We want a corded robot that cleans home pools by itself: floor, walls and the scum line at the surface. Pool shops ask for it because owners are tired of hand vacuuming. Plan on 30,000 a year. It should cover at least 8 m a minute, pump at least 200 litres a minute, catch everything over 0.2 mm and hold 5 litres of dirt. The owner empties it at the poolside without tools and without turning it over.

The poolside supply exists already. It gives 28 V DC, 150 W, and has the timer and the stop button. Its outlet takes a round keyed plug with a screw collar and two 2.5 mm pins, 7 mm apart. We need 15.2 m of cable (50 ft) that floats and doesn't wind itself up. Cables get damaged, so a dealer must be able to change one without opening anything watertight. Pools are up to 2.5 m deep (IP68) and up to 35 °C, with chlorine and full sun. It will be stored and used outdoors between -20 and 45 °C.

One person has to get it out of the water, so keep it under 10 kg drained, without the cable. Most of the water inside should be gone within 30 seconds. People will lift it while it is still full, and some will haul it up by the cable, so allow 200 N for each. It has to go into a 500 x 500 x 250 mm locker. Children will be around it: the 8.6 mm child's finger probe must not reach the pump's moving parts.

---

**Staying on the wall**

Climbing sets the layout. Something must press the robot against a vertical surface, and the pump already moves a lot of water. If it draws through the floor and throws the water straight out of the top, the jet does the pressing. I aim for 250 L/min. Between a 33 mm duct radius and a 12 mm hub that is 4.17 kg/s at 1.4 m/s, so about 6 N, plus some suction under the floor.

Six newtons is little, so the robot must weigh almost nothing in water. The dry motor box displaces about 2.4 litres, and two foam blocks of 0.25 litre sit above it, high up, with the motors low. I estimate 4 N left under water. That needs a friction of about 0.7 on wet tile, so each roller half carries a 30 mm ring of open-cell PVA foam, stretched over the sleeve of its soft TPE brush.

The jet has to leave from the middle, or it presses one end harder than the other. That decides the filter. One large basket would push the pump off centre, and a tray underneath would mean turning the robot over. I put the pump and motors in the middle and a basket at each end, under its own lid. Each basket's section is about 103 cm² over 285 mm, so 2.9 litres. Polyester cloth of 180 microns is moulded into the PP frame. A flap on a raised throat keeps the dirt in when the pump stops.

With a basket out, the 17 mm between motor box and duct lie open, and no switch stops the pump. Relying on the owner to press stop first doesn't protect a child, so a fixed guard of glass-filled PP lies across the duct's mouth, under the duct's four screws. Its ring-shaped slots are 7.8 mm wide. They leave about 34 cm² open, against 30 cm² in the duct itself, so the guard should cost only a little flow.

**Two sides that can disagree**

Steering needs the left and right sides to run at different speeds. Each roller is therefore two halves on a fixed 8 mm stainless axle, and one gearmotor a side drives front and rear halves through a T5 belt. A motor for each half would save the belts but add two gearmotors of 0.45 kg. That is 0.9 kg more in motors alone, and only 1.2 kg is left under the limit of 10.

The gearmotor turns at 3500/76 = 46 rpm. Pulleys of 20 and 27 teeth give 34 rpm at the roller, and a 96 mm roller then covers 10.3 m/min. The cable's copper drops 0.35 ohm x 4.9 A = 1.7 V; with the contacts I count 2 V, which leaves 9.6 m/min.

The motor's 2 N m becomes 2.7 N m at a side's rollers. The wet plain bearings take about 1.4 N m of that, at a friction of 0.2 and 50 N of tension a strand. The rest is 27 N of push a side at 48 mm radius, far more than the tyres can grip. Friction limits the climb, not the motor.

At the gearmotor's 3.2 N m peak the belt pulls about 200 N on the drive pulley. On an extended 8 mm motor shaft, 55 mm beyond its bearing, that would be 200 x 55 / 50 = 220 MPa, and the shaft would bend in its seals. So the pulley turns on a hollow post of the chassis, straight under the belt. A loose link with a square at each end passes through the post and carries only torque. It also accepts a small offset between motor box and chassis.

Two guide wheels hold the belt round the drive pulley for about 150 degrees. They turn on eccentric sleeves with twelve settings, which cover a path of 763 to 773 mm for a 765 mm belt. The pulleys have inner flanges only and the guide wheels outer ones, so the belt slides on from the side.

**Keeping three motors dry**

Three separate sealed motors would each need a cable entry. One box needs three shaft exits, one lid joint and one socket. It is moulded in glass-filled PP with 3.5 mm walls. At 2.5 m the pressure is 25 kPa, and the long wall sees roughly 0.5 x 0.0245 x 102² / 3.5² = 10 MPa. Sixteen screws stand outside a 3 mm O-ring squeezed by 23%.

Each shaft has two lip seals in an anodised aluminium housing that sits on its motor's pilot, so the seals run true to the shaft. The housing stands out into the water and cools the motor. At about 1 K/W and 27 W of loss, the pump motor's face stays near 60 °C in 35 °C water. I estimate 65 °C for the air in the box.

The pump motor gives 80 W at 2,800 rpm, or 0.27 N m, directly to a four-bladed impeller. At work the pump takes 3.3 A and the two drives 0.8 A each: 4.9 A, or 137 W. The board adds the three currents and chops the pump at 5.2 A, below the supply's 5.36 A.

**Getting it out of the pool**

The chassis is a tub, and a full tub more than doubles the load. Two drains of about 580 mm² each sit over 0.8 mm rubber flaps, which the pump sucks shut. With 0.1 m of water above them they pass about 1 litre a second.

The handle floats, so it stands within reach. Each arm takes 100 N on a shoulder screw. With a 10 mm lever that is about 100 MPa at the M6 root and 6 MPa in the ABS boss behind it.

The cable ends in a moulded plug on an M16 socket in the box's end wall. With the baskets out and the side panel off, it unscrews without opening the box. A 200 N pull acts 81 mm above the box's feet and puts 200 x 81 / 180 / 2 = 45 N on each far foot screw. A swivel with a two-way slip ring rides in a floating capsule. There the pull runs through ferrules, ball bearing and snap ring, and the slip ring takes none of it.

**Making and building it**

At 30,000 a year nearly everything in plastic is injection moulded: ASA for the shell, lids and side covers, which stand in the sun, ABS for chassis and bridge, acetal and PP for the wet running pairs. That asks for draft everywhere, so each sleeve in the belt drive has the same taper as the bore that runs on it. The two shaft bores in the motor box are reamed to size for their O-rings. Steel brackets are stamped; shafts and seal housings are turned. Motors, belts, bearings, seals, slip ring and plugs are bought.

The motor box is built first and tested with air. It is then screwed into the chassis from below, and the cable plugged in. Side panels, rollers, belts and side covers follow, then the baskets, the shell with its lids, and the handle. Inside the box the leads hang in loops, so the cover can be turned over before anything is unplugged. Two screws free a side cover for belt service.

**Against the brief**

- Volume: the processes suit 30,000 a year, but that isn't shown yet; cycle times, cavities and assembly time have to be worked out.
- Floor, walls and scum line: to be tested. This is the weakest point. Every 100 g of extra mass, sand in the baskets included, adds up to 1 N to the 4 N that the tyres must hold, and the robot gets heavier as it breaks the surface. At 200 g the friction needed is already about 1, so the trim floats or the jet must grow before release; by how much is still to be worked out.
- Speed: 9.6 m/min calculated against 8; to be tested under load.
- Flow: 250 L/min estimated against 200; to be tested with the guard in place.
- Filtering: the cloth meets 0.2 mm with 180 microns, but the robot as drawn misses it. Four 2.5 mm air holes in the shell's ledge, the gaps of about 2 mm under the lids' hinges, the 0.6 mm seam between the lids, the 0.4 mm gaps at the outlet ring and the latches, and the 0.3 mm gap round the cable's plug let water reach the pump unfiltered. The holes need cloth and the gaps seals; leakage round the baskets is to be tested.
- Dirt: the two baskets have 5.8 litres of room against 5; how much they take before flaps or cloths choke is to be tested.
- Emptying: met. Slide a latch, lift a lid, pull out the basket.
- Supply: 137 of 150 W at work, and 5.2 A x 28 V = 146 W at the board's limit. That the limit holds within 3% isn't shown; its tolerance must be calculated. The plug has its key, collar and two 2.5 mm pins 7 mm apart; the sizes of the outlet's key and thread must be asked of the buyer.
- Cable: met, 15.2 m, changed without opening the motor box, though the baskets and one side panel must come off first; that it floats and doesn't wind itself up is to be tested.
- Depth, IP68, heat, frost, chlorine and sun: to be tested.
- Mass: 8.8 kg estimated against 10, and the four soaked foam rings, 90 cm³ each, hold about 0.3 kg of water after draining. To be tested.
- Draining: about 17 s for nine tenths, estimated; to be tested.
- 200 N on handle and cable: stresses are low at the pivots and foot screws, but a full robot already weighs about 200 N, so a jerk goes beyond the load case. Grip, plug and swivel still need their sums, with the jerk included. To be tested.
- Locker: met, 434 x 444 x 220 mm with the handle down.
- Child's finger: met against the 8.6 mm probe. The widest gaps are 8.0 mm in the outlet grille and, with a basket out, 7.8 mm in the guard under the duct.

Two more points stay open. I estimate that the belt jumps teeth at about 2.7 N m on the drive pulley, above the rated torque but below the motor's peak, so a hard stall may skip. The drives' current limit must therefore drop from 1.2 A to under 1 A. The plain bearings run in sandy water and will wear, which is why their bushes and sleeves are separate parts; how long these last must be found in a sand test.

design.py (build123d, millimetres) builds the pieces and their assembly, and ends with product, the parts list, where each made piece names the folder of its shop programs. Its other words: bodies: what moves as one, the first standing still; joins: how the copies of a body hold; joints: a tree, each at 0 in the pose drawn; stops: copies that meet at the end of a range; couples: gears, screws, belts and cables; rolls: how it runs on the floor; springs: their two ends; cables: drawn only; order: each copy with the way it comes from, and how far; show: about six seconds of the product at work; along: threaded on before the wire is fixed; yearly: how many are made in a year; spec: the ratings, loads, sizes and flows of such a product; drives: what moves each axis. Part 1 of 3:

FILE: design.py
"""Corded wall-climbing pool cleaner: two belt-driven brush rollers, an axial pump and two filter baskets.

The surface that it runs on is z = 0. x runs along the rollers toward the cable, +y is the leading end.
Names that end in _X, _Y or _Z are distances from the middle planes or from that surface; _D is a diameter, _R a radius.
"""
import math
from bisect import bisect
from collections import namedtuple
from functools import cache
from itertools import accumulate

from build123d import *


WIDTH, LENGTH, HEIGHT = 430, 390, 220
WALL = 2.5  # usual wall
GAP = 0.3  # play between mouldings
DRAFT = 1  # degrees
SEAT_DRAFT = 0.6  # in holes and on spigots
SIDES = (1, -1)

Screw = namedtuple("Screw", "d length pilot clear boss head height")
SMALL = Screw(2.9, 9.5, 2.3, 3.3, 6.5, 5.5, 2.4)  # thread-forming, stainless
MEDIUM = Screw(3.5, 13, 2.8, 4, 8, 6.6, 2.9)
LARGE = Screw(4.2, 16, 3.4, 4.6, 9.5, 8, 3.5)

# Upper shell. Outlines are corners (u, v, radius).
SHELL_X, SHELL_Y, SHELL_R = 197.5, 163.5, 50
SHELL_BOW = 7  # of each end
RIM_Z, LEDGE = 206, 18  # the lids lie on this ledge
SHELL_LEVELS = [(85, 0), (105, 0.3), (125, 0.6), (145, 1), (165, 1.6), (180, 2.6), (193, 4.2), (RIM_Z, 7)]  # height, set in by
SHOULDER_X, SHOULDER_Z = 188, 105  # under the corner inserts
SKIRT_Z, LIP_Z = 92, 111  # lower edge at the corners, and over the rollers
APRON = [(120, 88), (176, 88), (163, 150), (120, 150)]
NOTCH_X, SHELF_Y, SHELF_Z = 59.5, 143.5, 197.3  # bay for a hinge
SILL = [(159.3, SHELF_Z), (166, 192.8), (166, 200), (159.3, 200)]  # the open lid lies on this slope
AIR_HOLE = (183.4, 70)  # through the ledge, under the lids
STRIP = [(-50, 178), (-43, 169), (43, 169), (50, 178)]  # perforated strip that lets the air out
STRIP_FLOOR, STRIP_HOLE, STRIP_PITCH = 165.4, 2, 5.5
SEAT_X = 191.8  # where the shell lies on the chassis
SHELL_SCREW_Z = 177
SHELL_SCREWS = [(s * 27, SHELL_SCREW_Z) for s in SIDES]

# Corner inserts
CORNER = [(120, 142, 5), (163, SHOULDER_Z, 4), (SHOULDER_X + GAP, SHOULDER_Z, 2), (SHOULDER_X + GAP, 170, 1), (149, 158.5, 8)]
CORNER_SECTIONS = [(114, 168.3, 170, 6), (150, 169.8, 168, 15), (170, 171.3, 166, 24), (190, 171.8, 164.5, 28)]  # x, front, top, radius
CORNER_BACK, CORNER_SCREW = 143.8, (176, 167.2)

# Side panels, with a sunk field and a dark insert at each end of it
PANEL_X0, PANEL_X1 = 188.9, 200
PANEL_Z, SEAM_Z = 91, 159
PANEL = [(-174, PANEL_Z, 7), (174, PANEL_Z, 7), (173, 168, 30), (70, SEAM_Z, 300), (-70, SEAM_Z, 300), (-173, 168, 30)]
RECESS_X = PANEL_X1 - 2
RECESS = [(-129, 99, 4), (129, 99, 4), (140, 124, 20), (139, 144, 4), (-139, 144, 4), (-140, 124, 20)]
SIDE_INSERT = [(111, 99, 2), *RECESS[1:4], (122, 144, 3), (122, 124, 20)]
SIDE_INSERT_SCREW = (130, 130)
PANEL_SEAT, PANEL_SCREWS = 181.5, [(s * 85, z) for s in SIDES for z in (108, 136)]

# Side covers over the belts
COVER_X0, COVER_X1, COVER_SEAT = 181, WIDTH / 2, 196
COVER = [(191, 22, 28), (191, 79, 28), (105, 89, 150), (-105, 89, 150), (-191, 79, 28), (-191, 22, 28), (-115, 18, 200), (115, 18, 200)]
COVER_SCREWS = [(s * 97, 46) for s in SIDES]

# Lids and their hinges
LID_INSET = 9.8  # from the shell's outline
LID_SAG = 9  # from the crown to the hinge
ROOF = [(0, 0), (75, 0.5), (140, 2), (168, 4), (196, 9.5)]  # x, drop from the crown
HINGE_Y, HINGE_Z = 160, 201.5
KNUCKLE_X, KNUCKLE_R = 51.2, 3.6
PIN_D, PIN_L = 3, 20
PIN_X = NOTCH_X - 0.6  # a pin is shut in between the shell and the floor of its hole
HINGE_SCREW = (54.5, 149.5)
LID_OPEN = 140  # degrees
LID_VENT = (10, 56, 59.5)  # half length, from y, to y: a slot at the crown lets the air out from over the basket

# Outlet ring, one arc in each lid
OUTLET_R, ARC_R = 36, 46
THROAT_R, PULL_Z, THROAT_RIBS = 38.5, 217, 11  # a finger hooks under the ring's lip to lift the lid
ARC_FOOT, ARC_SEAT, ARC_SCREW = 198, 208.5, (47, 25)
GRILLE_R, GRILLE_RIB = 25.2, 1.6  # the grille's ring; no opening passes a child's finger of 8.6

# Sliding latches, one for each lid
CATCH_X, CATCH_Z, NOSE_Z = 128, 208.5, 209
NOSE_Y0, NOSE_Y1, LATCH_Y = 0.9, 6.5, 12  # the nose lies on one side of the seam
LATCH_TRAVEL, LATCH_SCREWS = 6, (90, 101)
PLINTH_Z = RIM_Z - 0.4  # a latch's plinth shuts its hole in the lids
SPRING_X, SPRING_D, SPRING_WIRE = 56, 6, 0.6
SPRING_FITTED, SPRING_FREE = 20, 25

# Handle; its heights are measured from the pivot
PIVOT_Z, PIVOT_D = 171, 8
HANDLE_LEAN, HANDLE_SWING = 32, 88  # degrees from upright: as it floats, and to each stop
STOP_W, STOP_X = 23.4, 192.6  # the arm's cover swells toward the elbow, and lands on the side panel
ARM_HUB_X, ARM_HEAD_X = 196.8, 207.5
ARM = [(-13, -13, 13, 191, 213, 3, 201),  # height, from y, to y, from x, to x, fullness, x of the rim
       (20, -14, 14, 191, 214, 3, 201),
       (80, -18, 18, 191, 217, 3, 201),
       (140, -22, 22, 191, 217, 2.8, 201),
       (170, -23, 23, 191, 216, 2.6, 201),
       (186, -23, 23, 183, 215, 2.5, 193),
       (201, -23.5, 23.5, 173, 213, 2.5, 183.5),
       (248, -23.5, 23.5, 173, 209, 2.4, 183.5)]
ARM_FORM = dict(start=(13, "z"), end=(26, "dome"), at=Plane((0, 0, 0), (0, 0, 1), (1, 0, 0)))
ARM_SCREWS, ARM_COVER_X = (75, 140), 203
GRIP_X, GRIP_Z = 182.8, 221
GRIP_HALF, GRIP_UP, GRIP_DOWN = 23, 27, 25  # from its axis
GRIP_VENT = 102
SCOOP = [(-80, 256), (-58, 234, 22), (58, 234, 22), (80, 256)]  # for the hand
GRIP_SCREWS, TONGUE = (46, 167), 3.5
GRIP_FOAM, GRIP_FOAM_X = (41.4, 47.4, 17, 82), 74  # width, height, radius and length of a float

# Rollers, each in two halves
ROLLER_R = 48
AXLE_Y = LENGTH / 2 - ROLLER_R
AXLES = [(s * AXLE_Y, ROLLER_R) for s in SIDES]
SLEEVE_R, BRUSH_END = 38, 158
BRUSH_ROWS, FIN_PITCH, STUD_PITCH = 20, 33, 9.5
RING_X0, RING_X1 = 101, 131  # climbing rings
RING_BORE = 2 * SLEEVE_R - 2.4  # stretched on by 3%
TUBE_X0, TUBE_X1 = 2.3, 163
TUBE_R0, TUBE_R1 = 33.5, 35
AXLE_D, AXLE_X, AXLE_CHAMFER = 8, 212, 0.8
CAP_FACE, CAP_SCREW_R = 174.9, 9  # where the pulley is screwed on
CAP_PLUG = 40  # an end cap reaches this far into its tube, which holds cap and pulley square against the belt's pull
DOG_R, DOG_D, FLOOD_R, FLOOD_D = 11, 4.5, 25.4, 7  # driving dogs, and holes that flood and drain a roller
JOURNAL_R, BUSH_R = 16, 18.5
EAR_X0, EAR_X1 = 175.2, 184.5

# Belt drive, T5 x 16
PITCH, BELT_X0, BELT_W = 5, 189, 16
BELT_TOOTH, BELT_LAND, BELT_BACK = 1.2, 0.42, 0.58  # land and back from the pitch line
DRIVE_TEETH, ROLLER_TEETH = 20, 27
DRIVE_Z, DRIVE_POST_D, DRIVE_POST_X, DRIVE_BUSH_R = 64, 19.4, 203, 11.2  # a hollow post of the chassis takes the belt's pull
LINK_D, LINK_BORE, LINK_SQUARE = 13.2, 14.6, 9.2  # a loose link inside it passes only the torque
LINK_X0, LINK_WAIST, LINK_X1 = 161, 175, 212
GUIDE_R, GUIDE_LIP = 15.5, 1.3
GUIDE_X0, GUIDE_X1 = BELT_X0 - 1.2, BELT_X0 + BELT_W + 2.3
POST_Y, POST_Z, POST_FLATS, POST_D = 36.5, 59.5, 11, 10  # a hexagon, and its round tip
POSTS = [(s * POST_Y, POST_Z) for s in SIDES]
# The two sleeves have twelve settings each, and make the path 763 to 773 for a belt of 765, in steps under 0.7. As set they take up
# the bushes' play and the give of chassis and rollers, and tension the belt to about 50 N a strand; the settings beyond are for wear.
TENSIONER_D, ECCENTRIC, SETTING = 24, 2, 180  # the setting in degrees
GUIDE_Y, GUIDE_Z = POST_Y + ECCENTRIC * math.cos(math.radians(SETTING)), POST_Z + ECCENTRIC * math.sin(math.radians(SETTING))
BELT_TEETH = 153

# Chassis
FLOOR_Z, DECK_Z, CHASSIS_WALL = 14, 190, 3
TUB_X, TUB_DRAFT = 178.6, 0.7
TUB = [(FLOOR_Z, 92, 8), (68, 93, 8), (129, 153.2, 38), (DECK_Z, 154, 38)]  # z, half length, corner radius
INLET_X, INLET_Y0, INLET_Y1 = 65, 66, 80
DRAIN_X, DRAIN_D = 152, 32
DRAIN_FLAP_D, DRAIN_FLAP_T = 42, 0.8  # thin, so that the water in the tub bends it open
SPIGOT_D, SPIGOT_Z = 6, FLOOR_Z - 0.65  # the washer is screwed onto it, and squeezes the flap by a fifth
BRIDGE_X, BRIDGE_Y, BRIDGE_SCREW = 174.4, 47, (169.5, 37)  # it comes out between the open lids
CABLE_D, CABLE_Z, PLUG_HOLE = 8, 101, 21  # the cable's plug goes in through the wall

# Baskets
BASKET_Z0, BASKET_Z1, BASKET_X = 24, 200, 146
BASKET_WALL, MESH = 2, 0.5
BASKET = [(57, BASKET_Z0), (87.6, BASKET_Z0), (88.4, 71), (139, 123), (140.3, BASKET_Z1), (54, BASKET_Z1)]
BASKET_LIP = 2.5  # round the lid's rib
FLAP_SEAT = BASKET_Z0 + 12  # on a throat, above the dirt that settles
FLAP_X, FLAP_Y, FLAP_Z = 68, 62.3, FLAP_SEAT + 3.5
FLAP_OPEN = 70  # degrees
ROD_D, ROD_L, ROD_CHAMFER = 2.5, 2 * BASKET_X, 0.4
ROD_CLIP_X = 143.4  # just outside the basket's foot

# Dry motor box
BOX_X, BOX_Y, BOX_R = 138.5, 37.5, 14
FOOT_Z, BOX_Z0, BOX_Z1, HOOD_Z = 20, 22, 124, 135
BOX_WALL, BOX_DRAFT, FLANGE = 3.5, 0.7, 13.5
FOOT_TOP = 34
BOX_FEET = [(sx * 90, sy * 12) for sx in SIDES for sy in SIDES]
BOX_SCREWS = [(x, s * 45.5) for s in SIDES for x in range(-125, 126, 50)] + [(sx * 146.5, sy * 22) for sx in SIDES for sy in SIDES]
CORD, GROOVE_W, GROOVE_DEPTH = 3, 4, 2.3  # O-ring
SOCKET_X, GLAND_THREAD = 143, 16  # M16 x 1.5, for the cable's socket and for the swivel's gland
FLOAT_X0, FLOAT_X1, FLOAT_Z1, FLOAT_POSTS = 60, 132, 183, (78, 114)

# Traction motors and their shafts
GEAR_X, GEAR_D, GEAR_L = 121, 36, 88
GEAR_SHAFT, GEAR_PCD, GEAR_PILOT = 6, 28, 16
BRACKET_Z, BRACKET_T, BRACKET_SCREW = 38, 2, (108, 24)
SHAFT_D, FLAT, SQUARE = 8, 1, 5.5
TRACK_D, TIP_D = 7.95, 7.4  # the bearing clears the seals' track, and their lips clear the square
COLLAR_X0, BEARING_X, SHAFT_X1 = 125.5, 139.5, 174
SET_SCREW_D, SET_SCREW_L, GEAR_FLAT = 5, 5, 1
BEARING_W, NOSE_X = 5, 145  # of the 688 bearing; the end of the box's nose

# Pump
PUMP_D, PUMP_L, PUMP_PCD, PUMP_PILOT = 57, 70, 38, 20
PUMP_Z, PUMP_TIP = 118, 172  # the motor's face, and the end of its shaft
PLATE_T, PLATE_SCREW = 2, (30, 24)
IMPELLER_Z, IMPELLER_R, HUB_R = 157, 32, 12
BLADES, BLADE_PITCH = 4, 60
DUCT_Z0, DUCT_Z1, DUCT_R, DUCT_SCREW = 152, DECK_Z - GAP, 33, (41.5, 24)
GUARD_Z0, GUARD_RINGS, GUARD_SPOKES = DUCT_Z0 - 2, (31.2, 21.8), 9  # slots of 7.8; no two blades pass a spoke at once

# Seal housings. Each sits on its motor's pilot, so that the seals run true to the shaft, and stands out of the box
# into the water, which takes the motor's heat: 1 K/W from the pump motor's face, which stays near 60 C at a loss of 27 W.
Housing = namedtuple("Housing", "flange_d flange_t d length bore seal_d seal_w seal_z groove_z pcd hole_d")
DRIVE_HOUSING = Housing(34, 3, 22, 33.5, GEAR_PILOT, 18, 5, 23, 17.5, GEAR_PCD, 3.4)
PUMP_HOUSING = Housing(48, 4, 29, 30, PUMP_PILOT, 22, 7, 15, 10.5, PUMP_PCD, 4.5)
DRIVE_HOUSING_X, PUMP_HOUSING_Z = GEAR_X + BRACKET_T, PUMP_Z + PLATE_T
PILOT_L, HOUSING_PLAY, LEAD_IN = 4, 0.2, 0.5
RING_CORD, RING_GROOVE_W, RING_GROOVE_DEPTH = 2, 2.5, 1.45  # O-ring, squeezed by 22%
COLLAR_Z0, COLLAR_Z1 = 128, 137  # the cover's collar round the pump's housing

# Control board, which hangs face down under the box's cover
BOARD_X, BOARD_Z, BOARD_SIZE, BOARD_SCREW = -83, 117, (96, 60, 1.6), (42, 24)
PLUGS, PLUG_PITCH = {"supply": (30, -22), "pump": (-30, -22), "right": (16, 23), "left": (-28, 23)}, 3.96  # JST VH headers

# Cable capsule
CAPSULE_R, CAPSULE_L, CAPSULE_WALL = 22, 128, 2
CLIP_Z, CLIP_W, CLIP_PEG_Y = 27, 21, 6
STOP_HALF = 9  # half the width of the ribs that hold the swivel
ROSETTE_X, ROSETTE_PITCH, ROSETTE_RAYS = -14, 44, 10
CAPSULE_AT = Vector(388, 150, 383)
CAPSULE_WAY, CAPSULE_FACING = Vector(0.47, 0.86, -0.21).normalized(), Vector(-0.19, 0.33, 0.93)

# Swivel inside the capsule
SWIVEL_Z0, SWIVEL_Z1, SWIVEL_BEARING_Z = -34, 41.5, 24
SWIVEL_R, SWIVEL_NECK = 13.5, 11.8
SWIVEL_BEARING_D, SWIVEL_SEAL_D, SWIVEL_SEAL_W = 21, 22, 5  # a 6801 bearing, and two lip seals
SNAP_D, SNAP_T, SNAP_GROOVE = 22, 1, 1.1  # the ring that takes the cable's pull from the bearing
SLIP_Z, SLIP_D, SLIP_L, ROTOR_Z1 = 0, 20, 20, 26
SPINDLE_D, SPINDLE_TRACK, SLEEVE_D, SLEEVE_L = 12, 11.95, 10, 5
GLAND_REACH, GLAND_L, FERRULE_L = 8, 25, 6  # a ferrule is crimped on each end of the jacket; 20 is left behind it for the splices


# ---------------------------------------------------------------- features

WAYS = {"x": lambda u, v, w: Vector(w, u, v), "y": lambda u, v, w: Vector(u, w, v), "z": lambda u, v, w: Vector(u, v, w)}
X, Y, Z = Vector(1, 0, 0), Vector(0, 1, 0), Vector(0, 0, 1)


def lean(length, draft=DRAFT):
    return abs(length) * math.tan(math.radians(draft))


def polar(r, degrees):
    return r * math.cos(math.radians(degrees)), r * math.sin(math.radians(degrees))


def rect(u0, u1, v0, v1, r=0):
    return [(u0, v0, r), (u1, v0, r), (u1, v1, r), (u0, v1, r)]


def centred(u, v, r=0):
    return rect(-u, u, -v, v, r)


def set_in(corners, inset):
    """The corners of an outline moved inward, each as (point, radius, way in, way out, turn)."""
    points = [Vector(c[0], c[1]) for c in corners]
    sense = math.copysign(1, sum(a.cross(b).Z for a, b in zip(points, points[1:] + points[:1])))
    out = []
    for k, corner in enumerate(corners):
        into, away = (points[k] - points[k - 1]).normalized(), (points[(k + 1) % len(points)] - points[k]).normalized()
        turn = math.atan2(into.cross(away).Z, into.dot(away))
        radius = max(corner[2] - inset * math.copysign(1, turn * sense), 0.3) if len(corner) > 2 and corner[2] else 0
        out.append((points[k] + Z.cross(into + away) * (sense * inset / (1 + into.dot(away))), radius, into, away, turn))
    return out


def outline(axis, corners, level, inset=0):
    """A closed wire of lines and arcs, square to the axis."""
    def place(p):
        return WAYS[axis](p.X, p.Y, level)

    runs = []
    for point, radius, into, away, turn in set_in(corners, inset):
        leg = radius * math.tan(abs(turn) / 2)
        crest = point + (away - into).normalized() * (radius / math.cos(turn / 2) - radius) if radius else None
        runs.append((place(point - into * leg), place(crest) if radius else None, place(point + away * leg)))
    edges = []
    for (start, crest, end), after in zip(runs, runs[1:] + runs[:1]):
        if crest is not None:
            edges.append(Edge.make_three_point_arc(start, crest, end))
        edges.append(Edge.make_line(end, after[0]))
    return Wire(edges)


def prism(axis, corners, start, end, draft=0, inset=0, edge=0):
    """An outline extruded along the axis; it narrows by the draft toward its end, whose edge may be rounded."""
    first = outline(axis, corners, start, inset)
    if draft:
        solid = Solid.make_loft([first, outline(axis, corners, end, inset + lean(end - start, draft))], ruled=True)
    else:
        solid = Solid.extrude(Face(first), WAYS[axis](0, 0, end - start))
    if edge:
        solid = solid.fillet(edge, solid.faces().sort_by(Axis((0, 0, 0), WAYS[axis](0, 0, end - start)))[-1].edges())
    return solid


def peg(axis, at, d, start, end, draft=0):
    """A round boss or hole along the axis, d across at its start."""
    plane, length = Plane(WAYS[axis](*at, start), z_dir=WAYS[axis](0, 0, end - start)), abs(end - start)
    return Solid.make_cone(d / 2, d / 2 - lean(length, draft), length, plane) if draft else Solid.make_cylinder(d / 2, length, plane)


def pilot(axis, at, screw, mouth, end):
    """A cored hole for a thread-forming screw; it has its nominal size half way down."""
    return peg(axis, at, screw.pilot + lean(end - mouth, SEAT_DRAFT), mouth, end, SEAT_DRAFT)


def turned(*profile, arc=360):
    """A profile (r, z, radius) revolved about z."""
    return Solid.revolve(Face(outline("y", profile, 0)), arc, Axis.Z)


def across(*solids):
    return [*solids, *(s.mirror(Plane.YZ) for s in solids)]


def both_ends(*solids):
    return [*solids, *(s.mirror(Plane.XZ) for s in solids)]


def around(count, *solids):
    return [s.rotate(Axis.Z, 360 * k / count) for k in range(count) for s in solids]


def four(x, y):
    return [(sx * x, sy * y) for sx in SIDES for sy in SIDES]


def cut(*solids):
    add(list(solids), mode=Mode.SUBTRACT)


def join(*solids):
    add(list(solids))


def flatted(d, start, end, flat=FLAT, draft=0):
    """A shaft's section with one flat, which faces +x."""
    return peg("z", (0, 0), d, start, end, draft) & prism("z", rect(-d, d / 2 - flat, -d, d), start, end, draft)


def hub_bore(socket, mouth):
    """A cored socket for the end of a shaft, with its lead-in."""
    return socket + peg("z", (0, 0), SHAFT_D + 1.4, mouth, mouth + 0.8, 45)


def hexagon(across_flats, at=(0, 0)):
    return [(at[0] + u, at[1] + v) for u, v in (polar(across_flats / math.sqrt(3), 60 * k) for k in range(6))]


# Lofted limbs: rows are (x, y0, y1, z0, z1, fullness, height of the widest line).

def section(x, y0, y1, _, z1, n, mid, slope):
    """The upper half of a full ellipse across x, leaning in from mid by the draft."""
    y, half, high = (y0 + y1) / 2, (y1 - y0) / 2, z1 - mid
    tilt = min(slope * high, 0.6 * half)
    turns = [k * math.pi / 400 for k in range(401)]
    rise = [abs(math.sin(t)) ** (2 / n) if 0 < k < 400 else 0 for k, t in enumerate(turns)]
    fine = [Vector(x, y + (half - tilt * r) * math.copysign(abs(math.cos(t)) ** (2 / n), math.cos(t)), mid + high * r)
            for t, r in zip(turns, rise)]
    run = [0, *accumulate((b - a).length for a, b in zip(fine, fine[1:]))]
    spots = [(bisect(run, s := run[-1] * k / 12) - 1, s) for k in range(1, 12)]
    points = [fine[0], *(fine[i] + (fine[i + 1] - fine[i]) * ((s - run[i]) / (run[i + 1] - run[i])) for i, s in spots), fine[-1]]
    ways = [Vector(0, -tilt, way * high).normalized() * (run[-1] / 12) for way in SIDES]
    return Wire([Edge.make_spline(points, ways, parameters=list(range(13)), scale=False), Edge.make_line((x, y0, mid), (x, y1, mid))])


def rounded(row, depth, how):
    """Rows that close an end as a "dome", or as a barrel about "z"."""
    x, y0, y1, z0, z1, n, mid = row
    y, out = (y0 + y1) / 2, []
    for f in (0.12, 0.2, 0.3, 0.4, 0.5, 0.6, 0.7, 0.8, 0.87, 0.93, 0.97, 0.99, 1):
        fz = f if how == "dome" else 1 - (1 - f) ** 4 * 1.3
        out.append((x + depth * (1 - math.sqrt(1 - f * f)), y + (y0 - y) * f, y + (y1 - y) * f,
                    mid + (z0 - mid) * fz, mid + (z1 - mid) * fz, n, mid))
    return out


def even(rows, count=36):
    """Rows at even steps, on curves through the given ones that never overshoot."""
    steps = [math.hypot(b[0] - a[0], max(abs(v - u) for u, v in zip(a[1:5], b[1:5]))) for a, b in zip(rows, rows[1:])]
    rates = [[(v - u) / h for u, v in zip(a, b)] for a, b, h in zip(rows, rows[1:], steps)]
    slopes = [rates[0], *([2 * p * q / (p + q) if p * q > 0 else 0 for p, q in zip(a, b)] for a, b in zip(rates, rates[1:])), rates[-1]]
    out = []
    for i in range(count):
        s, k = i * sum(steps) / (count - 1), 0
        while k < len(steps) - 1 and s > steps[k]:
            s, k = s - steps[k], k + 1
        t, h = s / steps[k], steps[k]
        out.append(tuple((1 + 2 * t) * (1 - t) ** 2 * a + t * (1 - t) ** 2 * h * p + t * t * (3 - 2 * t) * b + t * t * (t - 1) * h * q
                         for a, b, p, q in zip(rows[k], rows[k + 1], slopes[k], slopes[k + 1])))
    return out


def laid(rows, wall, start, end):
    rows = [(r[0], r[1] + wall, r[2] - wall, r[3] + wall, r[4] - wall, *r[5:]) for r in rows]
    for way, how in ((1, start), (-1, end)):
        first, rest = (rows[0], rows[1:]) if way > 0 else (rows[-1], rows[-2::-1])
        rows = (rounded((first[0] + way * wall, *first[1:]), way * (how[0] - wall), how[1]) + rest)[::way]
    return even(rows)


def half_body(rows, wall, start, end, at):
    """The solid above mid; with a wall, the room inside it, which reaches 1 below mid."""
    rows = [(*r[:6], r[6] - bool(wall)) for r in laid(rows, wall, start, end)]
    near = [(rows[max(k - 1, 0)], rows[min(k + 1, len(rows) - 1)]) for k in range(len(rows))]
    steep = [min(math.hypot(1, abs(b[1] - a[1]) / (b[0] - a[0])), 4) for a, b in near]
    return Solid.make_loft([at * section(*r, lean(s, 1.5)) for r, s in zip(rows, steep)])


# ---------------------------------------------------------------- shell, panels and covers

SHELL_PLAN = [(SHELL_X, -SHELL_Y, SHELL_R), (SHELL_X, SHELL_Y, SHELL_R), (0, SHELL_Y + SHELL_BOW, 3000),
              (-SHELL_X, SHELL_Y, SHELL_R), (-SHELL_X, -SHELL_Y, SHELL_R), (0, -SHELL_Y - SHELL_BOW, 3000)]


@cache
def dome(inset=0):
    return Solid.make_loft([outline("z", SHELL_PLAN, z, step + inset) for z, step in SHELL_LEVELS])


def apron(inset=0):
    """The flared lower lip at one end, with the shoulders that the corner inserts stand on."""
    (x0, z0, _), (x1, z1, _) = CORNER[:2]
    bay = [(x0 - (x1 - x0) / 2, z0 + (z0 - z1) / 2), (x1, z1), (SHELL_X + 20, z1), (SHELL_X + 20, z0 + (z0 - z1) / 2)]
    wedge = prism("x", [(y - inset, z) for y, z in APRON], -SHELL_X, SHELL_X)
    wedge &= prism("z", centred(SHOULDER_X + GAP, 200), 85, 155, DRAFT, inset)
    return wedge.cut(*across(prism("y", bay, 140, 180, DRAFT, -inset), prism("y", bay, 140, 100, 0, -inset)))


def shell_hem():
    """What is taken from the shell's lower edge: an arch over each roller, and a bay for each side panel."""
    arch = [(-220, 60), (220, 60), (220, SKIRT_Z), (172, SKIRT_Z, 8), (131, LIP_Z, 30),
            (-131, LIP_Z, 30), (-172, SKIRT_Z, 8), (-220, SKIRT_Z)]
    bay = [(-150, 60), (150, 60), (CORNER_BACK, 165.7), (70, SEAM_Z + GAP, 300), (-70, SEAM_Z + GAP, 300), (-CORNER_BACK, 165.7)]
    return [prism("y", arch, -220, 220), prism("x", bay, -240, 240)]


def shell_room(wall):
    """The inside of the shell, less the shelf under each hinge."""
    room = (dome(wall) & prism("z", centred(220, 220), 60, RIM_Z - wall)).fuse(*both_ends(apron(wall)))
    shelf = prism("z", rect(-NOTCH_X - wall, NOTCH_X + wall, SHELF_Y, 180), RIM_Z + 1, SHELF_Z - wall, DRAFT)
    return room.cut(*both_ends(shelf, sill(wall)))


def sill(wall=0):
    half = KNUCKLE_X + GAP + wall
    return prism("x", SILL, -half, half, inset=-wall) & prism("z", centred(half, 180), 200 + wall, 188, DRAFT)


def shell_skirt():
    """A rib that stands on the rim of the tub, so that the pump draws through the baskets."""
    _, y, r = TUB[-1]
    rim, root = centred(side_wall(DECK_Z), y, r), RIM_Z - WALL + 0.5
    return prism("z", rim, root, DECK_Z, SEAT_DRAFT, -1) - prism("z", rim, root, DECK_Z, -SEAT_DRAFT, 1)


def tab_plan():
    x, y = BRIDGE_SCREW
    return prism("z", rect(x - 6, x + 13, y - 7.5, y + 7.5), RIM_Z, DECK_Z - 10, 3)


def bridge_tab():
    """A step that reaches from the skirt over the tub's rim, and carries one corner of the bridge."""
    step, upright, top, foot = BRIDGE_X + GAP, SHELL_X - LEDGE, DECK_Z + WALL, DECK_Z - 11.5
    profile = [(160, DECK_Z - WALL), (step + WALL - 0.1, DECK_Z - WALL), (step + WALL, DECK_Z),
               (upright + 1.5, DECK_Z), (upright + 1.5, RIM_Z - 0.1),
               (upright - 0.1, RIM_Z - 0.1), (upright - 0.4, top), (step + 0.1, top), (step, DECK_Z), (160, DECK_Z)]
    tab = (prism("y", profile, 0, 60) & tab_plan()) + peg("z", BRIDGE_SCREW, MEDIUM.boss, DECK_Z - 1, foot, DRAFT)
    return tab - pilot("z", BRIDGE_SCREW, MEDIUM, DECK_Z, foot)


def shell_vent():
    """The sunk strip with its two rows of holes, at the leading end."""
    holes = [(k * STRIP_PITCH, 171.5) for k in range(-7, 8)] + [((k + 0.5) * STRIP_PITCH, 175.2) for k in range(-8, 8)]
    return prism("y", STRIP, STRIP_FLOOR, 220, -DRAFT).fuse(*(peg("y", at, STRIP_HOLE, 162, 170) for at in holes))


def shell_side_holes():
    """Pivot hole and two spot-faced screw holes."""
    return [peg("x", (0, PIVOT_Z), PIVOT_D + GAP, SEAT_X - 1, SHELL_X + 5),
            *(peg("x", at, MEDIUM.clear, SEAT_X - 1, SHELL_X) + peg("x", at, 8, SEAT_X + 2, SHELL_X + 5) for at in SHELL_SCREWS)]


def make_upper_shell():
    seat = prism("z", rect(SEAT_X + lean(SHELL_SCREW_Z - 150, 0.6), 210, -35, 35), 150, 200, -0.6)
    with BuildPart() as shell:
        join(dome(), *both_ends(apron()))
        cut(shell_room(WALL).cut(*across(seat)))
        cut(*shell_hem())
        cut(prism("z", SHELL_PLAN, RIM_Z - WALL, RIM_Z + 1, inset=LEDGE))
        join(shell_skirt(), *across(*both_ends(bridge_tab())))
        cut(*both_ends(prism("z", rect(-NOTCH_X, NOTCH_X, SHELF_Y - 5, 180), SHELF_Z, RIM_Z + 1, -DRAFT), sill()))
        join(*across(peg("x", (0, PIVOT_Z), 19, SEAT_X + 2, ARM_HUB_X - GAP)))  # thrust pads for the handle
        cut(*both_ends(shell_vent()), *across(*shell_side_holes()))
        cut(*(peg("z", at, MEDIUM.clear, SHELF_Z - WALL - 1, SHELF_Z + 1) for at in four(*HINGE_SCREW)))
        cut(*(peg("z", at, 2.5, RIM_Z - WALL, RIM_Z + 1) for at in four(*AIR_HOLE)))
        cut(*(peg("z", at, SMALL.clear, SHOULDER_Z - WALL - 1, SHOULDER_Z + 1) for at in four(*CORNER_SCREW)))
    return shell.part


def corner_cap(inset=0):
    """The bulge over one corner of the shell, seen through the insert's outline."""
    sections = [outline("x", [(110, 95), (front + 1.5, 95), (front - 0.5, top - 1, r), (110, top + 2)], x, inset)
                for x, front, top, r in CORNER_SECTIONS]
    return Solid.make_loft(sections) & prism("y", CORNER, 140, 180, DRAFT, inset).fuse(prism("y", CORNER, 140, 125, -DRAFT, inset))


def corner_slot():
    return prism("y", rect(181, 184.5, 120, 153, 1.5), 160, 180, -DRAFT)


def corner_pilot():
    return peg("z", CORNER_SCREW, SMALL.pilot, SHOULDER_Z - 30, SHOULDER_Z + 8.5)


def make_corner_insert():
    x, y = CORNER_SCREW
    boss = prism("y", rect(x - SMALL.boss / 2, x + SMALL.boss / 2, SHOULDER_Z - 3, SHOULDER_Z + 10.5, 1), 175, y - 3, DRAFT)
    with BuildPart() as insert:
        add(corner_cap())
        cut(corner_cap(2.2) - boss)
        cut(dome(-GAP), prism("y", rect(100, 200, 90, 180), 120, CORNER_BACK))
        cut(corner_slot(), corner_pilot())
    return insert.part


def make_corner_insert_left():
    return mirror(make_corner_insert(), Plane.YZ)


def panel_body(inset=0):
    face = prism("x", PANEL, PANEL_X0 - bool(inset), PANEL_X1 - inset, 2, inset, 5 - inset)
    return face - prism("x", RECESS, RECESS_X - inset, PANEL_X1 + 1, -3, -inset)


def panel_cups(inset=0):
    """Pockets for the bosses of the side inserts."""
    y, z = SIDE_INSERT_SCREW
    return [peg("x", (s * y, z), SMALL.boss + 1 + 2 * inset, RECESS_X + 0.5 - inset, RECESS_X - 7.5 - inset, DRAFT) for s in SIDES]


def cable_slot():
    return prism("x", rect(-6, 6, PANEL_Z - 10, 124, 5.5), PANEL_X0 - 2, PANEL_X1 + 1, DRAFT)


def make_side_panel(cable=False):
    y, z = SIDE_INSERT_SCREW
    with BuildPart() as panel:
        add(panel_body())
        cut(panel_body(WALL).cut(*panel_cups(2)))
        cut(*panel_cups(), *(peg("x", (s * y, z), SMALL.clear, PANEL_SEAT, RECESS_X) for s in SIDES))
        join(*(peg("x", at, MEDIUM.boss, RECESS_X - 1, PANEL_SEAT, 0.7) for at in PANEL_SCREWS))
        cut(*(pilot("x", at, MEDIUM, PANEL_SEAT, RECESS_X - 2) for at in PANEL_SCREWS))
        if cable:
            cut(cable_slot())
    return panel.part


def make_cable_panel():
    return make_side_panel(cable=True)


def make_side_insert():
    with BuildPart() as insert:
        add(prism("x", SIDE_INSERT, RECESS_X, RECESS_X + WALL, 3, GAP, 0.8))
        add(peg("x", SIDE_INSERT_SCREW, SMALL.boss, RECESS_X, RECESS_X - 7.5, DRAFT))
        cut(peg("x", SIDE_INSERT_SCREW, SMALL.pilot, RECESS_X - 7.5, RECESS_X + 0.5))
    return insert.part


def make_side_insert_left():
    return mirror(make_side_insert(), Plane.XZ)


def cover_body(inset=0):
    return prism("x", COVER, COVER_X0 - bool(inset), COVER_X1 - inset, DRAFT, inset, 6 - inset)


def cover_cups(inset=0):
    return [peg("x", at, LARGE.head + 2 + 2 * inset, COVER_X1 + 1 - inset, COVER_SEAT + WALL - inset, DRAFT) for at in COVER_SCREWS]


def make_side_cover():
    inside = COVER_X1 - WALL
    with BuildPart() as cover:
        add(cover_body())
        cut(cover_body(WALL).cut(*cover_cups(WALL)))
        # each screw's cup ends in a collar that leads it onto the chassis' boss
        join(*(peg("x", at, LARGE.boss + 5.4, COVER_SEAT + 1, COVER_SEAT - 3, DRAFT) for at in COVER_SCREWS))
        cut(*(peg("x", at, LARGE.boss + 1.6, COVER_SEAT, COVER_SEAT - 4, -3) for at in COVER_SCREWS))
        cut(*cover_cups(), *(peg("x", at, LARGE.clear + 0.8, COVER_SEAT - 1, COVER_X1) for at in COVER_SCREWS))
        # sockets for the axles and for the guide wheels' posts, and stiffening ribs
        join(*(peg("x", at, AXLE_D + 5.5, inside + 1, 200, DRAFT) for at in AXLES))
        join(*(peg("x", at, POST_D + 5, inside + 1, GUIDE_X1 + 2, DRAFT) for at in POSTS))
        join(*(prism("x", rect(y - 0.8, y + 0.8, 19.5, 86), inside + 1, 208.5, DRAFT) & cover_body(1) for y in (-120, -68, 68, 120)))
        cut(*(peg("x", at, AXLE_D + 0.2, AXLE_X + GAP, 199, -0.5) for at in AXLES))
        cut(*(peg("x", at, POST_D + 0.2, inside, GUIDE_X1, -3) for at in POSTS))
    return cover.part


# ---------------------------------------------------------------- lids

LID_PLAN = [(SHELL_X, GAP - LID_INSET), *SHELL_PLAN[1:4], (-SHELL_X, GAP - LID_INSET)]
KNUCKLE = [(HINGE_Y - KNUCKLE_R, 210.5), (HINGE_Y - KNUCKLE_R + 0.1, HINGE_Z - KNUCKLE_R, 3.3),
           (HINGE_Y + KNUCKLE_R + 0.5, HINGE_Z - KNUCKLE_R, 3.3), (HINGE_Y + 1.5, 210.5, 1)]


@cache
def roof(drop=0):
    """All that lies under the crowned top of the lids."""
    sections = []
    for y in (-20, 30, 80, 130, 180):
        top = HEIGHT - drop - LID_SAG * (y / HINGE_Y) ** 2
        crown = [Vector(-x, y, top - dz) for x, dz in ROOF[:0:-1]] + [Vector(x, y, top - dz) for x, dz in ROOF]
        foot = [crown[-1], Vector(crown[-1].X, y, 180), Vector(crown[0].X, y, 180), crown[0]]
        sections.append(Wire([Edge.make_spline(crown), *(Edge.make_line(a, b) for a, b in zip(foot, foot[1:]))]))
    return Solid.make_loft(sections)


def lid_body(inset=0):
    """One lid, with the sunk field behind its hinge and a finger pocket for each latch."""
    field = prism("z", [(-46, 78, 8), (46, 78, 8), (56, 136, 8), (-56, 136, 8)], 205, 225, -20, -inset)
    field &= prism("x", [(70, 219.5 - inset), (150, 207.5 - inset), (150, 230), (70, 230)], -90, 90)
    pocket = prism("z", rect(CATCH_X - 32, CATCH_X + 11, -12, 10, 8), CATCH_Z - inset, HEIGHT + 1, -3, -inset)
    return (roof(inset) & prism("z", LID_PLAN, RIM_Z - bool(inset), HEIGHT + 2, 3, LID_INSET + inset)).cut(field, *across(pocket))


def knuckle(inset=0):
    return prism("x", KNUCKLE, -KNUCKLE_X, KNUCKLE_X, inset=inset) & prism("z", rect(-KNUCKLE_X, KNUCKLE_X, 150, 170), 212, 195, 0.6, inset)


def knuckle_room():
    """The knuckle is open below, but for three ribs round each pin."""
    section = prism("x", [(150, 190), (HINGE_Y + 1.9, 190), (HINGE_Y + 1.3, HINGE_Z), (HINGE_Y - 0.4, 208.3), (150, 208.3)], -60, 60)
    middle = prism("z", rect(PIN_L + 2 - PIN_X, PIN_X - PIN_L - 2, 145, 170), 195, 212, 0.6)
    slots = across(*(prism("z", rect(x - 0.9, x + 0.9, 145, 170), 195, 212, 0.6) for x in (41, 46)))
    return [section & room for room in (middle, *slots)]


def hinge_hole(d):
    return peg("x", (HINGE_Y, HINGE_Z), d, PIN_X - PIN_L - GAP, 240)


def outlet_hole():
    return peg("z", (0, 0), 2 * ARC_R + 0.8, RIM_Z - 1, HEIGHT + 1, DRAFT)


def make_lid():
    x, y = ARC_SCREW
    half, y0, y1 = LID_VENT
    rim = rect(-BASKET_X, BASKET_X, BASKET[5][0], BASKET[4][0], 3)
    with BuildPart() as lid:
        join(lid_body(), knuckle())
        cut(lid_body(WALL) - knuckle(), *knuckle_room())
        # a rib that lies on the basket's rim, and bosses for the outlet arc
        rib = prism("z", rim, BASKET_Z1, HEIGHT, -0.6) - prism("z", rim, BASKET_Z1, HEIGHT, 0.6, 1.2)
        join(rib & roof(1), *(peg("z", (s * x, y), SMALL.boss, ARC_SEAT, HEIGHT - 1.5, -DRAFT) for s in SIDES))
        # ribs that tie the knuckle to it
        tie = [(BASKET[4][0] - 0.5, HINGE_Z + 2), (HINGE_Y + 2, HINGE_Z + 2), (HINGE_Y + 0.5, 209.5), (BASKET[4][0] - 0.5, 211.5)]
        join(*(prism("x", tie, at - 2, at + 2) & prism("z", rect(at - 0.7, at + 0.7, 130, 170), HINGE_Z, HEIGHT, -0.6)
               for at in (17.4 * (k - 2.5) for k in range(6))))
        cut(outlet_hole(), *(peg("z", (s * x, y), SMALL.pilot, ARC_SEAT, ARC_SEAT + 8.5) for s in SIDES))
        cut(*across(prism("z", rect(CATCH_X - 23.6, CATCH_X, -5, 7.6), RIM_Z - 1, CATCH_Z + 1), hinge_hole(PIN_D + 0.25)))
        cut(prism("z", rect(-half, half, y0, y1, 1.7), HEIGHT - 6, HEIGHT))
    return lid.part


ARC_THROAT = [(THROAT_R - 0.2, PULL_Z), (THROAT_R, ARC_FOOT)]
ARC_CHANNEL = [(THROAT_R + 1.8, ARC_FOOT), (THROAT_R + 2.1, HEIGHT - 2.3), (ARC_R - 2.6, HEIGHT - 2.3), (ARC_R - 2.1, RIM_Z)]


def make_outlet_arc():
    x, y = ARC_SCREW
    with BuildPart() as arc:
        add(turned((OUTLET_R, PULL_Z), *ARC_THROAT, *ARC_CHANNEL, (ARC_R, RIM_Z), (ARC_R - 0.3, HEIGHT, 1),
                   (OUTLET_R + 0.1, HEIGHT, 2), arc=180))
        rib = prism("z", rect(THROAT_R - 1.2, THROAT_R + 0.8, -0.8, 0.8), PULL_Z, ARC_FOOT, SEAT_DRAFT)
        join(*(rib.rotate(Axis.Z, 180 * k / (THROAT_RIBS + 1)) for k in range(1, THROAT_RIBS + 1)))
        ear = prism("z", rect(x - 14, x + 4.5, y - 4.5, y + 4.5, 4), RIM_Z, ARC_SEAT)
        join(*across(ear - peg("z", (0, 0), 2 * ARC_R - 2, ARC_FOOT, HEIGHT)))
        cut(*(peg("z", (s * x, y), SMALL.clear, RIM_Z, ARC_SEAT) for s in SIDES),
            prism("z", rect(-60, 60, -10, GAP), ARC_FOOT - 1, HEIGHT + 1, -0.6))
    return arc.part


def make_hinge_block():
    x, y = HINGE_SCREW
    outer, top, boss_top = NOTCH_X - 0.5, RIM_Z - 1, SHELF_Z - WALL + MEDIUM.length + 0.2
    lug = [(HINGE_Y - 3.6, SHELF_Z), (HINGE_Y + 3.5, SHELF_Z), (HINGE_Y + 3.3, top, 3), (HINGE_Y - 3.4, top, 1)]
    with BuildPart() as block:
        add(prism("z", rect(-outer + 0.2, outer - 0.2, SHELF_Y + 0.3, HINGE_Y - 5.5), SHELF_Z, SHELF_Z + WALL, DRAFT))
        join(*across(prism("x", lug, KNUCKLE_X, NOTCH_X) & prism("z", rect(KNUCKLE_X + GAP, outer, 140, 170), SHELF_Z, RIM_Z, 0.6)))
        join(*across(peg("z", (x, y), MEDIUM.boss, SHELF_Z, boss_top, DRAFT),
                     prism("z", rect(x - 1.8, x + 1.8, y, HINGE_Y - 2), SHELF_Z, top - GAP, DRAFT)))
        cut(*across(pilot("z", (x, y), MEDIUM, boss_top, SHELF_Z), hinge_hole(PIN_D - 0.02)))
    return block.part


# ---------------------------------------------------------------- handle: built upright, about its pivot

@cache
def arm_body(wall=0):
    return half_body(ARM, wall, **ARM_FORM)


def inside_arm(lift, reach=60):
    """All that lies on the robot's side of the arm's rim, moved outward by lift."""
    line = [Vector(r[6] + lift, -reach, r[0]) for r in laid(ARM, 0, ARM_FORM["start"], ARM_FORM["end"])[2:-2]]
    a, b = line[0], line[-1]
    corners = [b, b + Z * reach, Vector(100, -reach, b.Z + reach), Vector(100, -reach, a.Z - reach), a - Z * reach, a]
    return Solid.extrude(Face(Wire([Edge.make_spline(line), *(Edge.make_line(p, q) for p, q in zip(corners, corners[1:]))])), Y * 2 * reach)


def arm_counterbore(inset=0):
    return peg("x", (0, 0), 13.6 + 2 * inset, ARM_HEAD_X - inset, 220, -DRAFT)


def tongue_hole():
    return peg("z", (GRIP_SCREWS[1], 0), MEDIUM.clear, GRIP_Z - TONGUE, GRIP_Z + 70)


def make_handle_arm():
    root, tip = 215, GRIP_SCREWS[1] - 11
    blade = rect(-17, 17, GRIP_Z - TONGUE / 2, GRIP_Z + TONGUE / 2)
    # inside the shell: the hub, bosses for the cover, ribs, and the tongue that carries the grip
    hub = peg("x", (0, 0), 17.6, root, ARM_HUB_X, 3)
    bosses = [peg("x", (0, z), SMALL.boss + 0.4, root + 2, ARM_COVER_X, DRAFT) for z in ARM_SCREWS]
    ribs = [prism("x", rect(-30, 30, z - 0.9, z + 0.9), root + 2, ARM_COVER_X + GAP, 0.6) for z in (40, 108, ARM_SCREWS[1], 165)]
    tongue = [prism("x", blade, tip + 11, root, -0.5),
              *(prism("x", rect(s * 9 - 1, s * 9 + 1, GRIP_Z - GRIP_DOWN + 4.6, GRIP_Z + GRIP_UP - 4.6), tip, root, -0.5) for s in SIDES)]
    with BuildPart() as arm:
        add(arm_body() - arm_body(WALL))
        add(hub.fuse(*bosses, *ribs, *tongue) & arm_body(WALL / 2))
        add(hub.fuse(*tongue) & inside_arm(0.5))
        add(prism("x", blade, tip + 11, tip, 0.5))
        cut(arm_counterbore(), peg("x", (0, 0), PIVOT_D + 0.25, SEAT_X, 220), tongue_hole())
        cut(*(pilot("x", (0, z), SMALL, ARM_COVER_X, ARM_COVER_X + 10) for z in ARM_SCREWS))
    return arm.part


def arm_cover_outline():
    return prism("x", [(-10.6, 22, 4), (10.6, 22, 4), (14.7, 80), (18.7, 140), (19.7, 170), (19.7, 194, 3),
                       (-19.7, 194, 3), (-19.7, 170), (-18.7, 140), (-14.7, 80)], 170, 215)


def arm_stop(inset=0):
    ramp = [(ARM_COVER_X + 5, 67), (STOP_X, ARM_SCREWS[1], 60), (STOP_X, 191), (ARM_COVER_X + 5, 191)]
    sides = prism("x", rect(-STOP_W / 2, STOP_W / 2, 60, 190), ARM_COVER_X + 1, 190, 5, inset)
    return prism("y", ramp, -STOP_W, STOP_W, inset=inset) & sides


def arm_cup(inset=0):
    return peg("x", (0, ARM_SCREWS[1]), SMALL.head + 1.3 + 2 * inset, ARM[0][6] + inset, STOP_X - 1, -DRAFT)


def make_arm_cover():
    wall = ARM_COVER_X - ARM[0][6]
    with BuildPart() as cover:
        add((arm_cover_outline() & inside_arm(wall)) - inside_arm(0))
        add(arm_stop() & inside_arm(wall / 2))
        cut(arm_stop(wall) - arm_cup(wall), arm_cup())
        cut(*(peg("x", (0, z), SMALL.clear, 195, 210) for z in ARM_SCREWS))
    return cover.part


def grip_body(way, inset=0):
    """The upper (1) or lower (-1) half of the float grip; the upper has the scoop for the hand."""
    high, foot = GRIP_Z + way * ((GRIP_UP if way > 0 else GRIP_DOWN) - inset), GRIP_Z - way * bool(inset)
    half = GRIP_HALF - inset
    body = prism("x", [(-half, foot), (half, foot), (half - 0.5, high, 19 - inset), (0.5 - half, high, 19 - inset)],
                 -GRIP_X - inset, GRIP_X + inset)
    return body - prism("y", SCOOP, -40, 40, inset=-inset) if way > 0 else body


def grip_lip(play):
    return both_ends(prism("x", rect(GRIP_HALF - WALL - play, GRIP_HALF - WALL / 2 + play, GRIP_Z - 2 - play, GRIP_Z + 0.5),
                           -GRIP_X - play, GRIP_X + play))

def grip_ends(way):
    return across(prism("y", [(GRIP_X, GRIP_Z - 3 * way), (GRIP_X + 9, GRIP_Z - 3 * way), (GRIP_X + 9, GRIP_Z + 30 * way),
                              (GRIP_X - 0.4, GRIP_Z + 30 * way)], -40, 40))


def make_grip_top():
    seats = [(s * x, GRIP_Z + side * TONGUE / 2) for s in SIDES for x, side in zip(GRIP_SCREWS, (-1, 1))]
    with BuildPart() as grip:
        add(grip_body(1) - grip_body(1, WALL))
        join(*grip_lip(0))
        join(*(peg("z", (x, 0), MEDIUM.boss - 0.6, z, GRIP_Z + (11.5 if abs(x) < GRIP_VENT else GRIP_UP - 1.5), -DRAFT) for x, z in seats))
        cut(*(pilot("z", (x, 0), MEDIUM, z, GRIP_Z + (10.5 if abs(x) < GRIP_VENT else GRIP_UP - WALL)) for x, z in seats), *grip_ends(1))
        cut(*across(prism("z", rect(GRIP_VENT - 4, GRIP_VENT + 4, -2, 2, 1.9), GRIP_Z + GRIP_UP - 4, GRIP_Z + GRIP_UP + 1)))  # air vents
    return grip.part


def grip_cups(inset=0):
    return [peg("z", (s * x, 0), MEDIUM.head + 1.2 + 2 * inset, GRIP_Z - TONGUE / 2 - WALL + inset, GRIP_Z - GRIP_DOWN - 1 + inset, -DRAFT)
            for s in SIDES for x in GRIP_SCREWS]


def make_grip_bottom():
    with BuildPart() as grip:
        add(grip_body(-1) - grip_body(-1, WALL).cut(*grip_cups(WALL)))
        join(*across(prism("z", rect(GRIP_FOAM_X - 1.2, GRIP_FOAM_X, -12, 12), GRIP_Z - 12, GRIP_Z - GRIP_DOWN, -DRAFT) & grip_body(-1, 1)))  # stops for the floats
        cut(*grip_lip(0.15), *grip_cups(), *grip_ends(-1))
        cut(*(peg("z", (s * x, 0), MEDIUM.clear, GRIP_Z - 10, GRIP_Z) for s in SIDES for x in GRIP_SCREWS))
    return grip.part


def make_grip_foam():
    with BuildPart() as foam:
        with BuildSketch():
            RectangleRounded(*GRIP_FOAM[:3])
        extrude(amount=GRIP_FOAM[3])
    return foam.part


# ---------------------------------------------------------------- rollers: z runs outward from the roller's middle

def brush_row():
    """One row of scrubbing blades, and the row of studs beside it."""
    tip = ROLLER_R - 0.1
    spans = [(TUBE_X0 + 0.5 + k * FIN_PITCH, TUBE_X0 + (k + 1) * FIN_PITCH - 1) for k in range(3)] + [(RING_X1 + 1, BRUSH_END)]
    blades = [prism("x", rect(-1.3, 1.3, z0, z1), SLEEVE_R - 0.5, tip, 3.5) for z0, z1 in spans]
    heights = [TUBE_X0 + 6 + k * STUD_PITCH for k in range(10)] + [RING_X1 + 5 + k * STUD_PITCH for k in range(3)]
    studs = [peg("x", (0, z), 4.8, SLEEVE_R - 0.5, tip - 1.5, 10).rotate(Axis.Z, 180 / BRUSH_ROWS) for z in heights]
    return blades + studs


def tube_body(grow=0):
    """The outside of a roller tube with its four keys."""
    cone = turned((0, TUBE_X0), (TUBE_R0 + grow, TUBE_X0), (TUBE_R1 + grow, TUBE_X1), (0, TUBE_X1))
    key = Solid.make_loft([outline("z", rect(r - 1, r + 1.2 + grow, -w - grow, w + grow), z)
                           for r, w, z in ((TUBE_R0, 1, TUBE_X0), (TUBE_R1, 2.5, TUBE_X1))], ruled=True)
    return cone.fuse(*(k.rotate(Axis.Z, 45) for k in around(4, key)))


def make_brush():
    with BuildPart() as brush:
        add(peg("z", (0, 0), 2 * SLEEVE_R, TUBE_X0, TUBE_X1))
        cut(tube_body(0.02))
        join(*around(BRUSH_ROWS, *brush_row()))
    return brush.part


def make_climbing_ring():
    with BuildPart() as ring:
        with BuildSketch():
            Circle(ROLLER_R)
            Circle(RING_BORE / 2, mode=Mode.SUBTRACT)
        extrude(amount=RING_X1 - RING_X0)
    return ring.part


# ---------------------------------------------------------------- cable capsule: z runs along the cable

def capsule_body(inset=0):
    r, end = CAPSULE_R - inset, CAPSULE_L / 2 - inset
    return turned((0, -end), (r, -end, r - 3), (r, end, r - 3), (0, end))


def clip_bays(inset=0):
    """Flats on the -x side for the other half's clips."""
    return [prism("y", rect(-40, 2.5 - CAPSULE_R, z - CLIP_W / 2 - GAP, z + CLIP_W / 2 + GAP), -1, 24, -DRAFT, -inset)
            for z in (CLIP_Z, -CLIP_Z)]


def clip_holes():
    return [peg("x", (-CLIP_PEG_Y, z), 4.2, CAPSULE_R - 3, 60) for z in (CLIP_Z, -CLIP_Z)]


def capsule_stops():
    """A rib across each end of the swivel."""
    ends = ((SWIVEL_Z1 + 0.8, SPINDLE_D / 2 + 0.8), (SWIVEL_Z0 - GLAND_L - 0.8, CABLE_D / 2 + 0.7))
    return [prism("y", rect(-STOP_HALF, STOP_HALF, z - 0.6, z + 0.6), tip, CAPSULE_R, -SEAT_DRAFT) for z, tip in ends]


def make_capsule_half():
    ramp = [(4 - CAPSULE_R, CLIP_PEG_Y - 4.6), (1.3 - CAPSULE_R, CLIP_PEG_Y + 0.6),
            (1.3 - CAPSULE_R, CLIP_PEG_Y + 3), (4 - CAPSULE_R, CLIP_PEG_Y + 3)]  # lead-in of a peg
    with BuildPart() as half:
        add(capsule_body() - prism("y", centred(40, 80), 0, -40))
        cut(capsule_body(CAPSULE_WALL).cut(*clip_bays(CAPSULE_WALL), *capsule_stops()))
        cut(*clip_bays(), peg("z", (0, 0), CABLE_D + 0.2, -CAPSULE_L, -50), peg("z", (0, 0), CABLE_D + 1.5, 50, CAPSULE_L))
        for z in (CLIP_Z, -CLIP_Z):  # flat clips that end where the round falls away
            add(prism("y", rect(CAPSULE_R - 2.4, CAPSULE_R, z - CLIP_W / 2, z + CLIP_W / 2, 0.6), 0, -13, DRAFT))
            add(prism("y", rect(CAPSULE_R - 2.4, CAPSULE_R - 0.5, z - CLIP_W / 2, z + CLIP_W / 2), 0, 5.5, -DRAFT) & capsule_body(0.3))
            add(peg("x", (CLIP_PEG_Y, z), 4.1, 3.3 - CAPSULE_R, 1.4 - CAPSULE_R, DRAFT) & prism("z", ramp, z - 3, z + 3))
        cut(*clip_holes())
        # a tongue inside the other half's wall keeps the clips on their pegs
        add(prism("y", rect(CAPSULE_R - 3.8, CAPSULE_R, -8, 8), 9, 0, DRAFT) & capsule_body(1))
        add(prism("y", rect(CAPSULE_R - 3.6, CAPSULE_R - CAPSULE_WALL - 0.1, -7.8, 7.8), 0, -2.5, 4))
        ray = prism("y", rect(2.2, 4.2, -0.35, 0.35), 10, CAPSULE_R - 1, -DRAFT)
        rays = [ray.rotate(Axis.Y, 360 * k / ROSETTE_RAYS).translate((ROSETTE_X, 0, z * ROSETTE_PITCH))
                for z in (-1, 0, 1) for k in range(ROSETTE_RAYS)]
        add(Compound(rays) - capsule_body(0.3), mode=Mode.SUBTRACT)  # grip marks
    return half.part


def swivel_room():
    """Round the gland, the housing's neck and barrel, and the spindle."""
    neck, barrel, spindle, end = SWIVEL_NECK + 0.1, SWIVEL_R + 0.1, SPINDLE_D / 2 + 0.8, CAPSULE_L / 2
    return turned((0, -end), (neck, -end), (neck, SLIP_Z - 0.1), (barrel, SLIP_Z - 0.1), (barrel, SWIVEL_Z1 + 0.1),
                  (spindle, SWIVEL_Z1 + 0.1), (spindle, end), (0, end))


def make_capsule_float():
    """Cradles the swivel in one half of the capsule, and keeps it at the surface."""
    flat = CAPSULE_R - 4.6  # clear of the clips
    with BuildPart() as foam:
        add(capsule_body(CAPSULE_WALL + 0.1) & prism("y", rect(-flat, flat, -54, 58), 0, CAPSULE_R, DRAFT))
        cut(swivel_room(), prism("y", rect(-STOP_HALF - GAP, STOP_HALF + GAP, SWIVEL_Z1, SWIVEL_Z1 + 1.8), 0, CAPSULE_R, -DRAFT))
    return foam.part


# ---------------------------------------------------------------- roller cores and belt drive (z runs outward from the middle)

def tube_notches(play=0):
    return around(2, prism("z", rect(TUBE_R1 - 4, TUBE_R1 + 2, -4 - play, 4 + play), TUBE_X1, TUBE_X1 - 5 - play, 3))


def tube_room(wall):
    return turned((8.2, TUBE_X0 + wall), (TUBE_R0 - wall, TUBE_X0 + wall), (TUBE_R1 - wall, TUBE_X1),
                  (TUBE_R1 - wall, TUBE_X1 + 1), (0, TUBE_X1 + 1), (0, 15), (8, 15))


def make_roller_tube():
    with BuildPart() as tube:
        add(tube_body())
        cut(tube_room(WALL), peg("z", (0, 0), 12, TUBE_X0, 16, SEAT_DRAFT), *tube_notches(0.1))
    return tube.part


def make_centre_spacer():
    with BuildPart() as spacer:
        with BuildSketch(Plane.XZ):
            bore, stem, flange = AXLE_D / 2 + 0.15, 6.04, SLEEVE_R - 1
            Polygon((bore + 0.5, 0.2), (flange, 0.2), (flange, TUBE_X0), (stem, TUBE_X0), (stem - 0.1, 11.5),
                    (stem - 0.6, 12), (bore + 0.12, 12), (bore, 0.7), align=None)
        revolve(axis=Axis.Z)
    return spacer.part


CAP_SCREWS = [polar(CAP_SCREW_R, 120 * k) for k in range(3)]
DOGS = [polar(DOG_R, 60 + 120 * k) for k in range(3)]


def make_end_cap():
    seat, bore, neck = TUBE_R1 - WALL + 0.04, AXLE_D / 2 + 0.15, 20.5
    tip, taper = TUBE_X1 - CAP_PLUG, (TUBE_R1 - TUBE_R0) * CAP_PLUG / (TUBE_X1 - TUBE_X0 - WALL)  # the plug follows the tube's bore
    with BuildPart() as cap:
        add(turned((bore + 0.14, 160), (6.2, 160), (6.4, CAP_FACE - 3), (neck - 2.7, CAP_FACE - 3),
                   (neck - 2.4, TUBE_X1), (seat - WALL, TUBE_X1), (seat - WALL + taper, tip),
                   (seat - taper - 0.45, tip), (seat - taper, tip + 0.7), (seat, TUBE_X1),
                   (SLEEVE_R + 0.5, TUBE_X1), (SLEEVE_R + 0.5, TUBE_X1 + WALL, 1),
                   (neck + 0.2, TUBE_X1 + WALL, 1), (neck, CAP_FACE), (6.3, CAP_FACE), (6.2, CAP_FACE - 1.5), (bore, CAP_FACE - 1.5)))
        join(*(lug & peg("z", (0, 0), 2 * TUBE_R1 - 0.4, TUBE_X1, 150, DRAFT) for lug in tube_notches()))
        join(*(peg("z", at, SMALL.boss - 0.5, CAP_FACE - 2, CAP_FACE - 9, DRAFT) for at in CAP_SCREWS))
        cut(*(peg("z", at, SMALL.pilot, CAP_FACE, CAP_FACE - 10) for at in CAP_SCREWS))
        cut(*(peg("z", at, DOG_D + 0.15, CAP_FACE, CAP_FACE - 3) for at in DOGS))
        cut(*around(6, peg("z", (0, FLOOD_R), FLOOD_D, TUBE_X1, TUBE_X1 + WALL)))
    return cap.part


def make_ear_bush():
    """A wet plain bearing; its flange is shut in between the chassis and the pulley."""
    r, top = BUSH_R + 0.04, EAR_X1 + 1.7
    with BuildPart() as bush:
        with BuildSketch(Plane.XZ):
            Polygon((JOURNAL_R + 0.15, EAR_X0), (r - 0.6, EAR_X0), (r - 0.09, EAR_X0 + 0.7), (r, EAR_X1),
                    (r + 3, EAR_X1), (r + 3, top), (JOURNAL_R + 0.7, top),
                    (JOURNAL_R + 0.27, top - 0.5), align=None)
        revolve(axis=Axis.Z)
    return bush.part


POST_TAPER = lean(DRIVE_POST_X - EAR_X1, SEAT_DRAFT)


def make_drive_bush():
    """The wearing sleeve on the drive pulley's post."""
    bore, r, top = DRIVE_POST_D / 2 - 0.04, DRIVE_BUSH_R, EAR_X1 + 1.7
    with BuildPart() as bush:
        with BuildSketch(Plane.XZ):
            Polygon((bore + 0.5, EAR_X1), (r + 3, EAR_X1), (r + 3, top), (r, top), (r - POST_TAPER, DRIVE_POST_X - 0.5),
                    (r - POST_TAPER - 0.5, DRIVE_POST_X), (bore - POST_TAPER, DRIVE_POST_X), (bore, EAR_X1 + 0.5), align=None)
        revolve(axis=Axis.Z)
    return bush.part
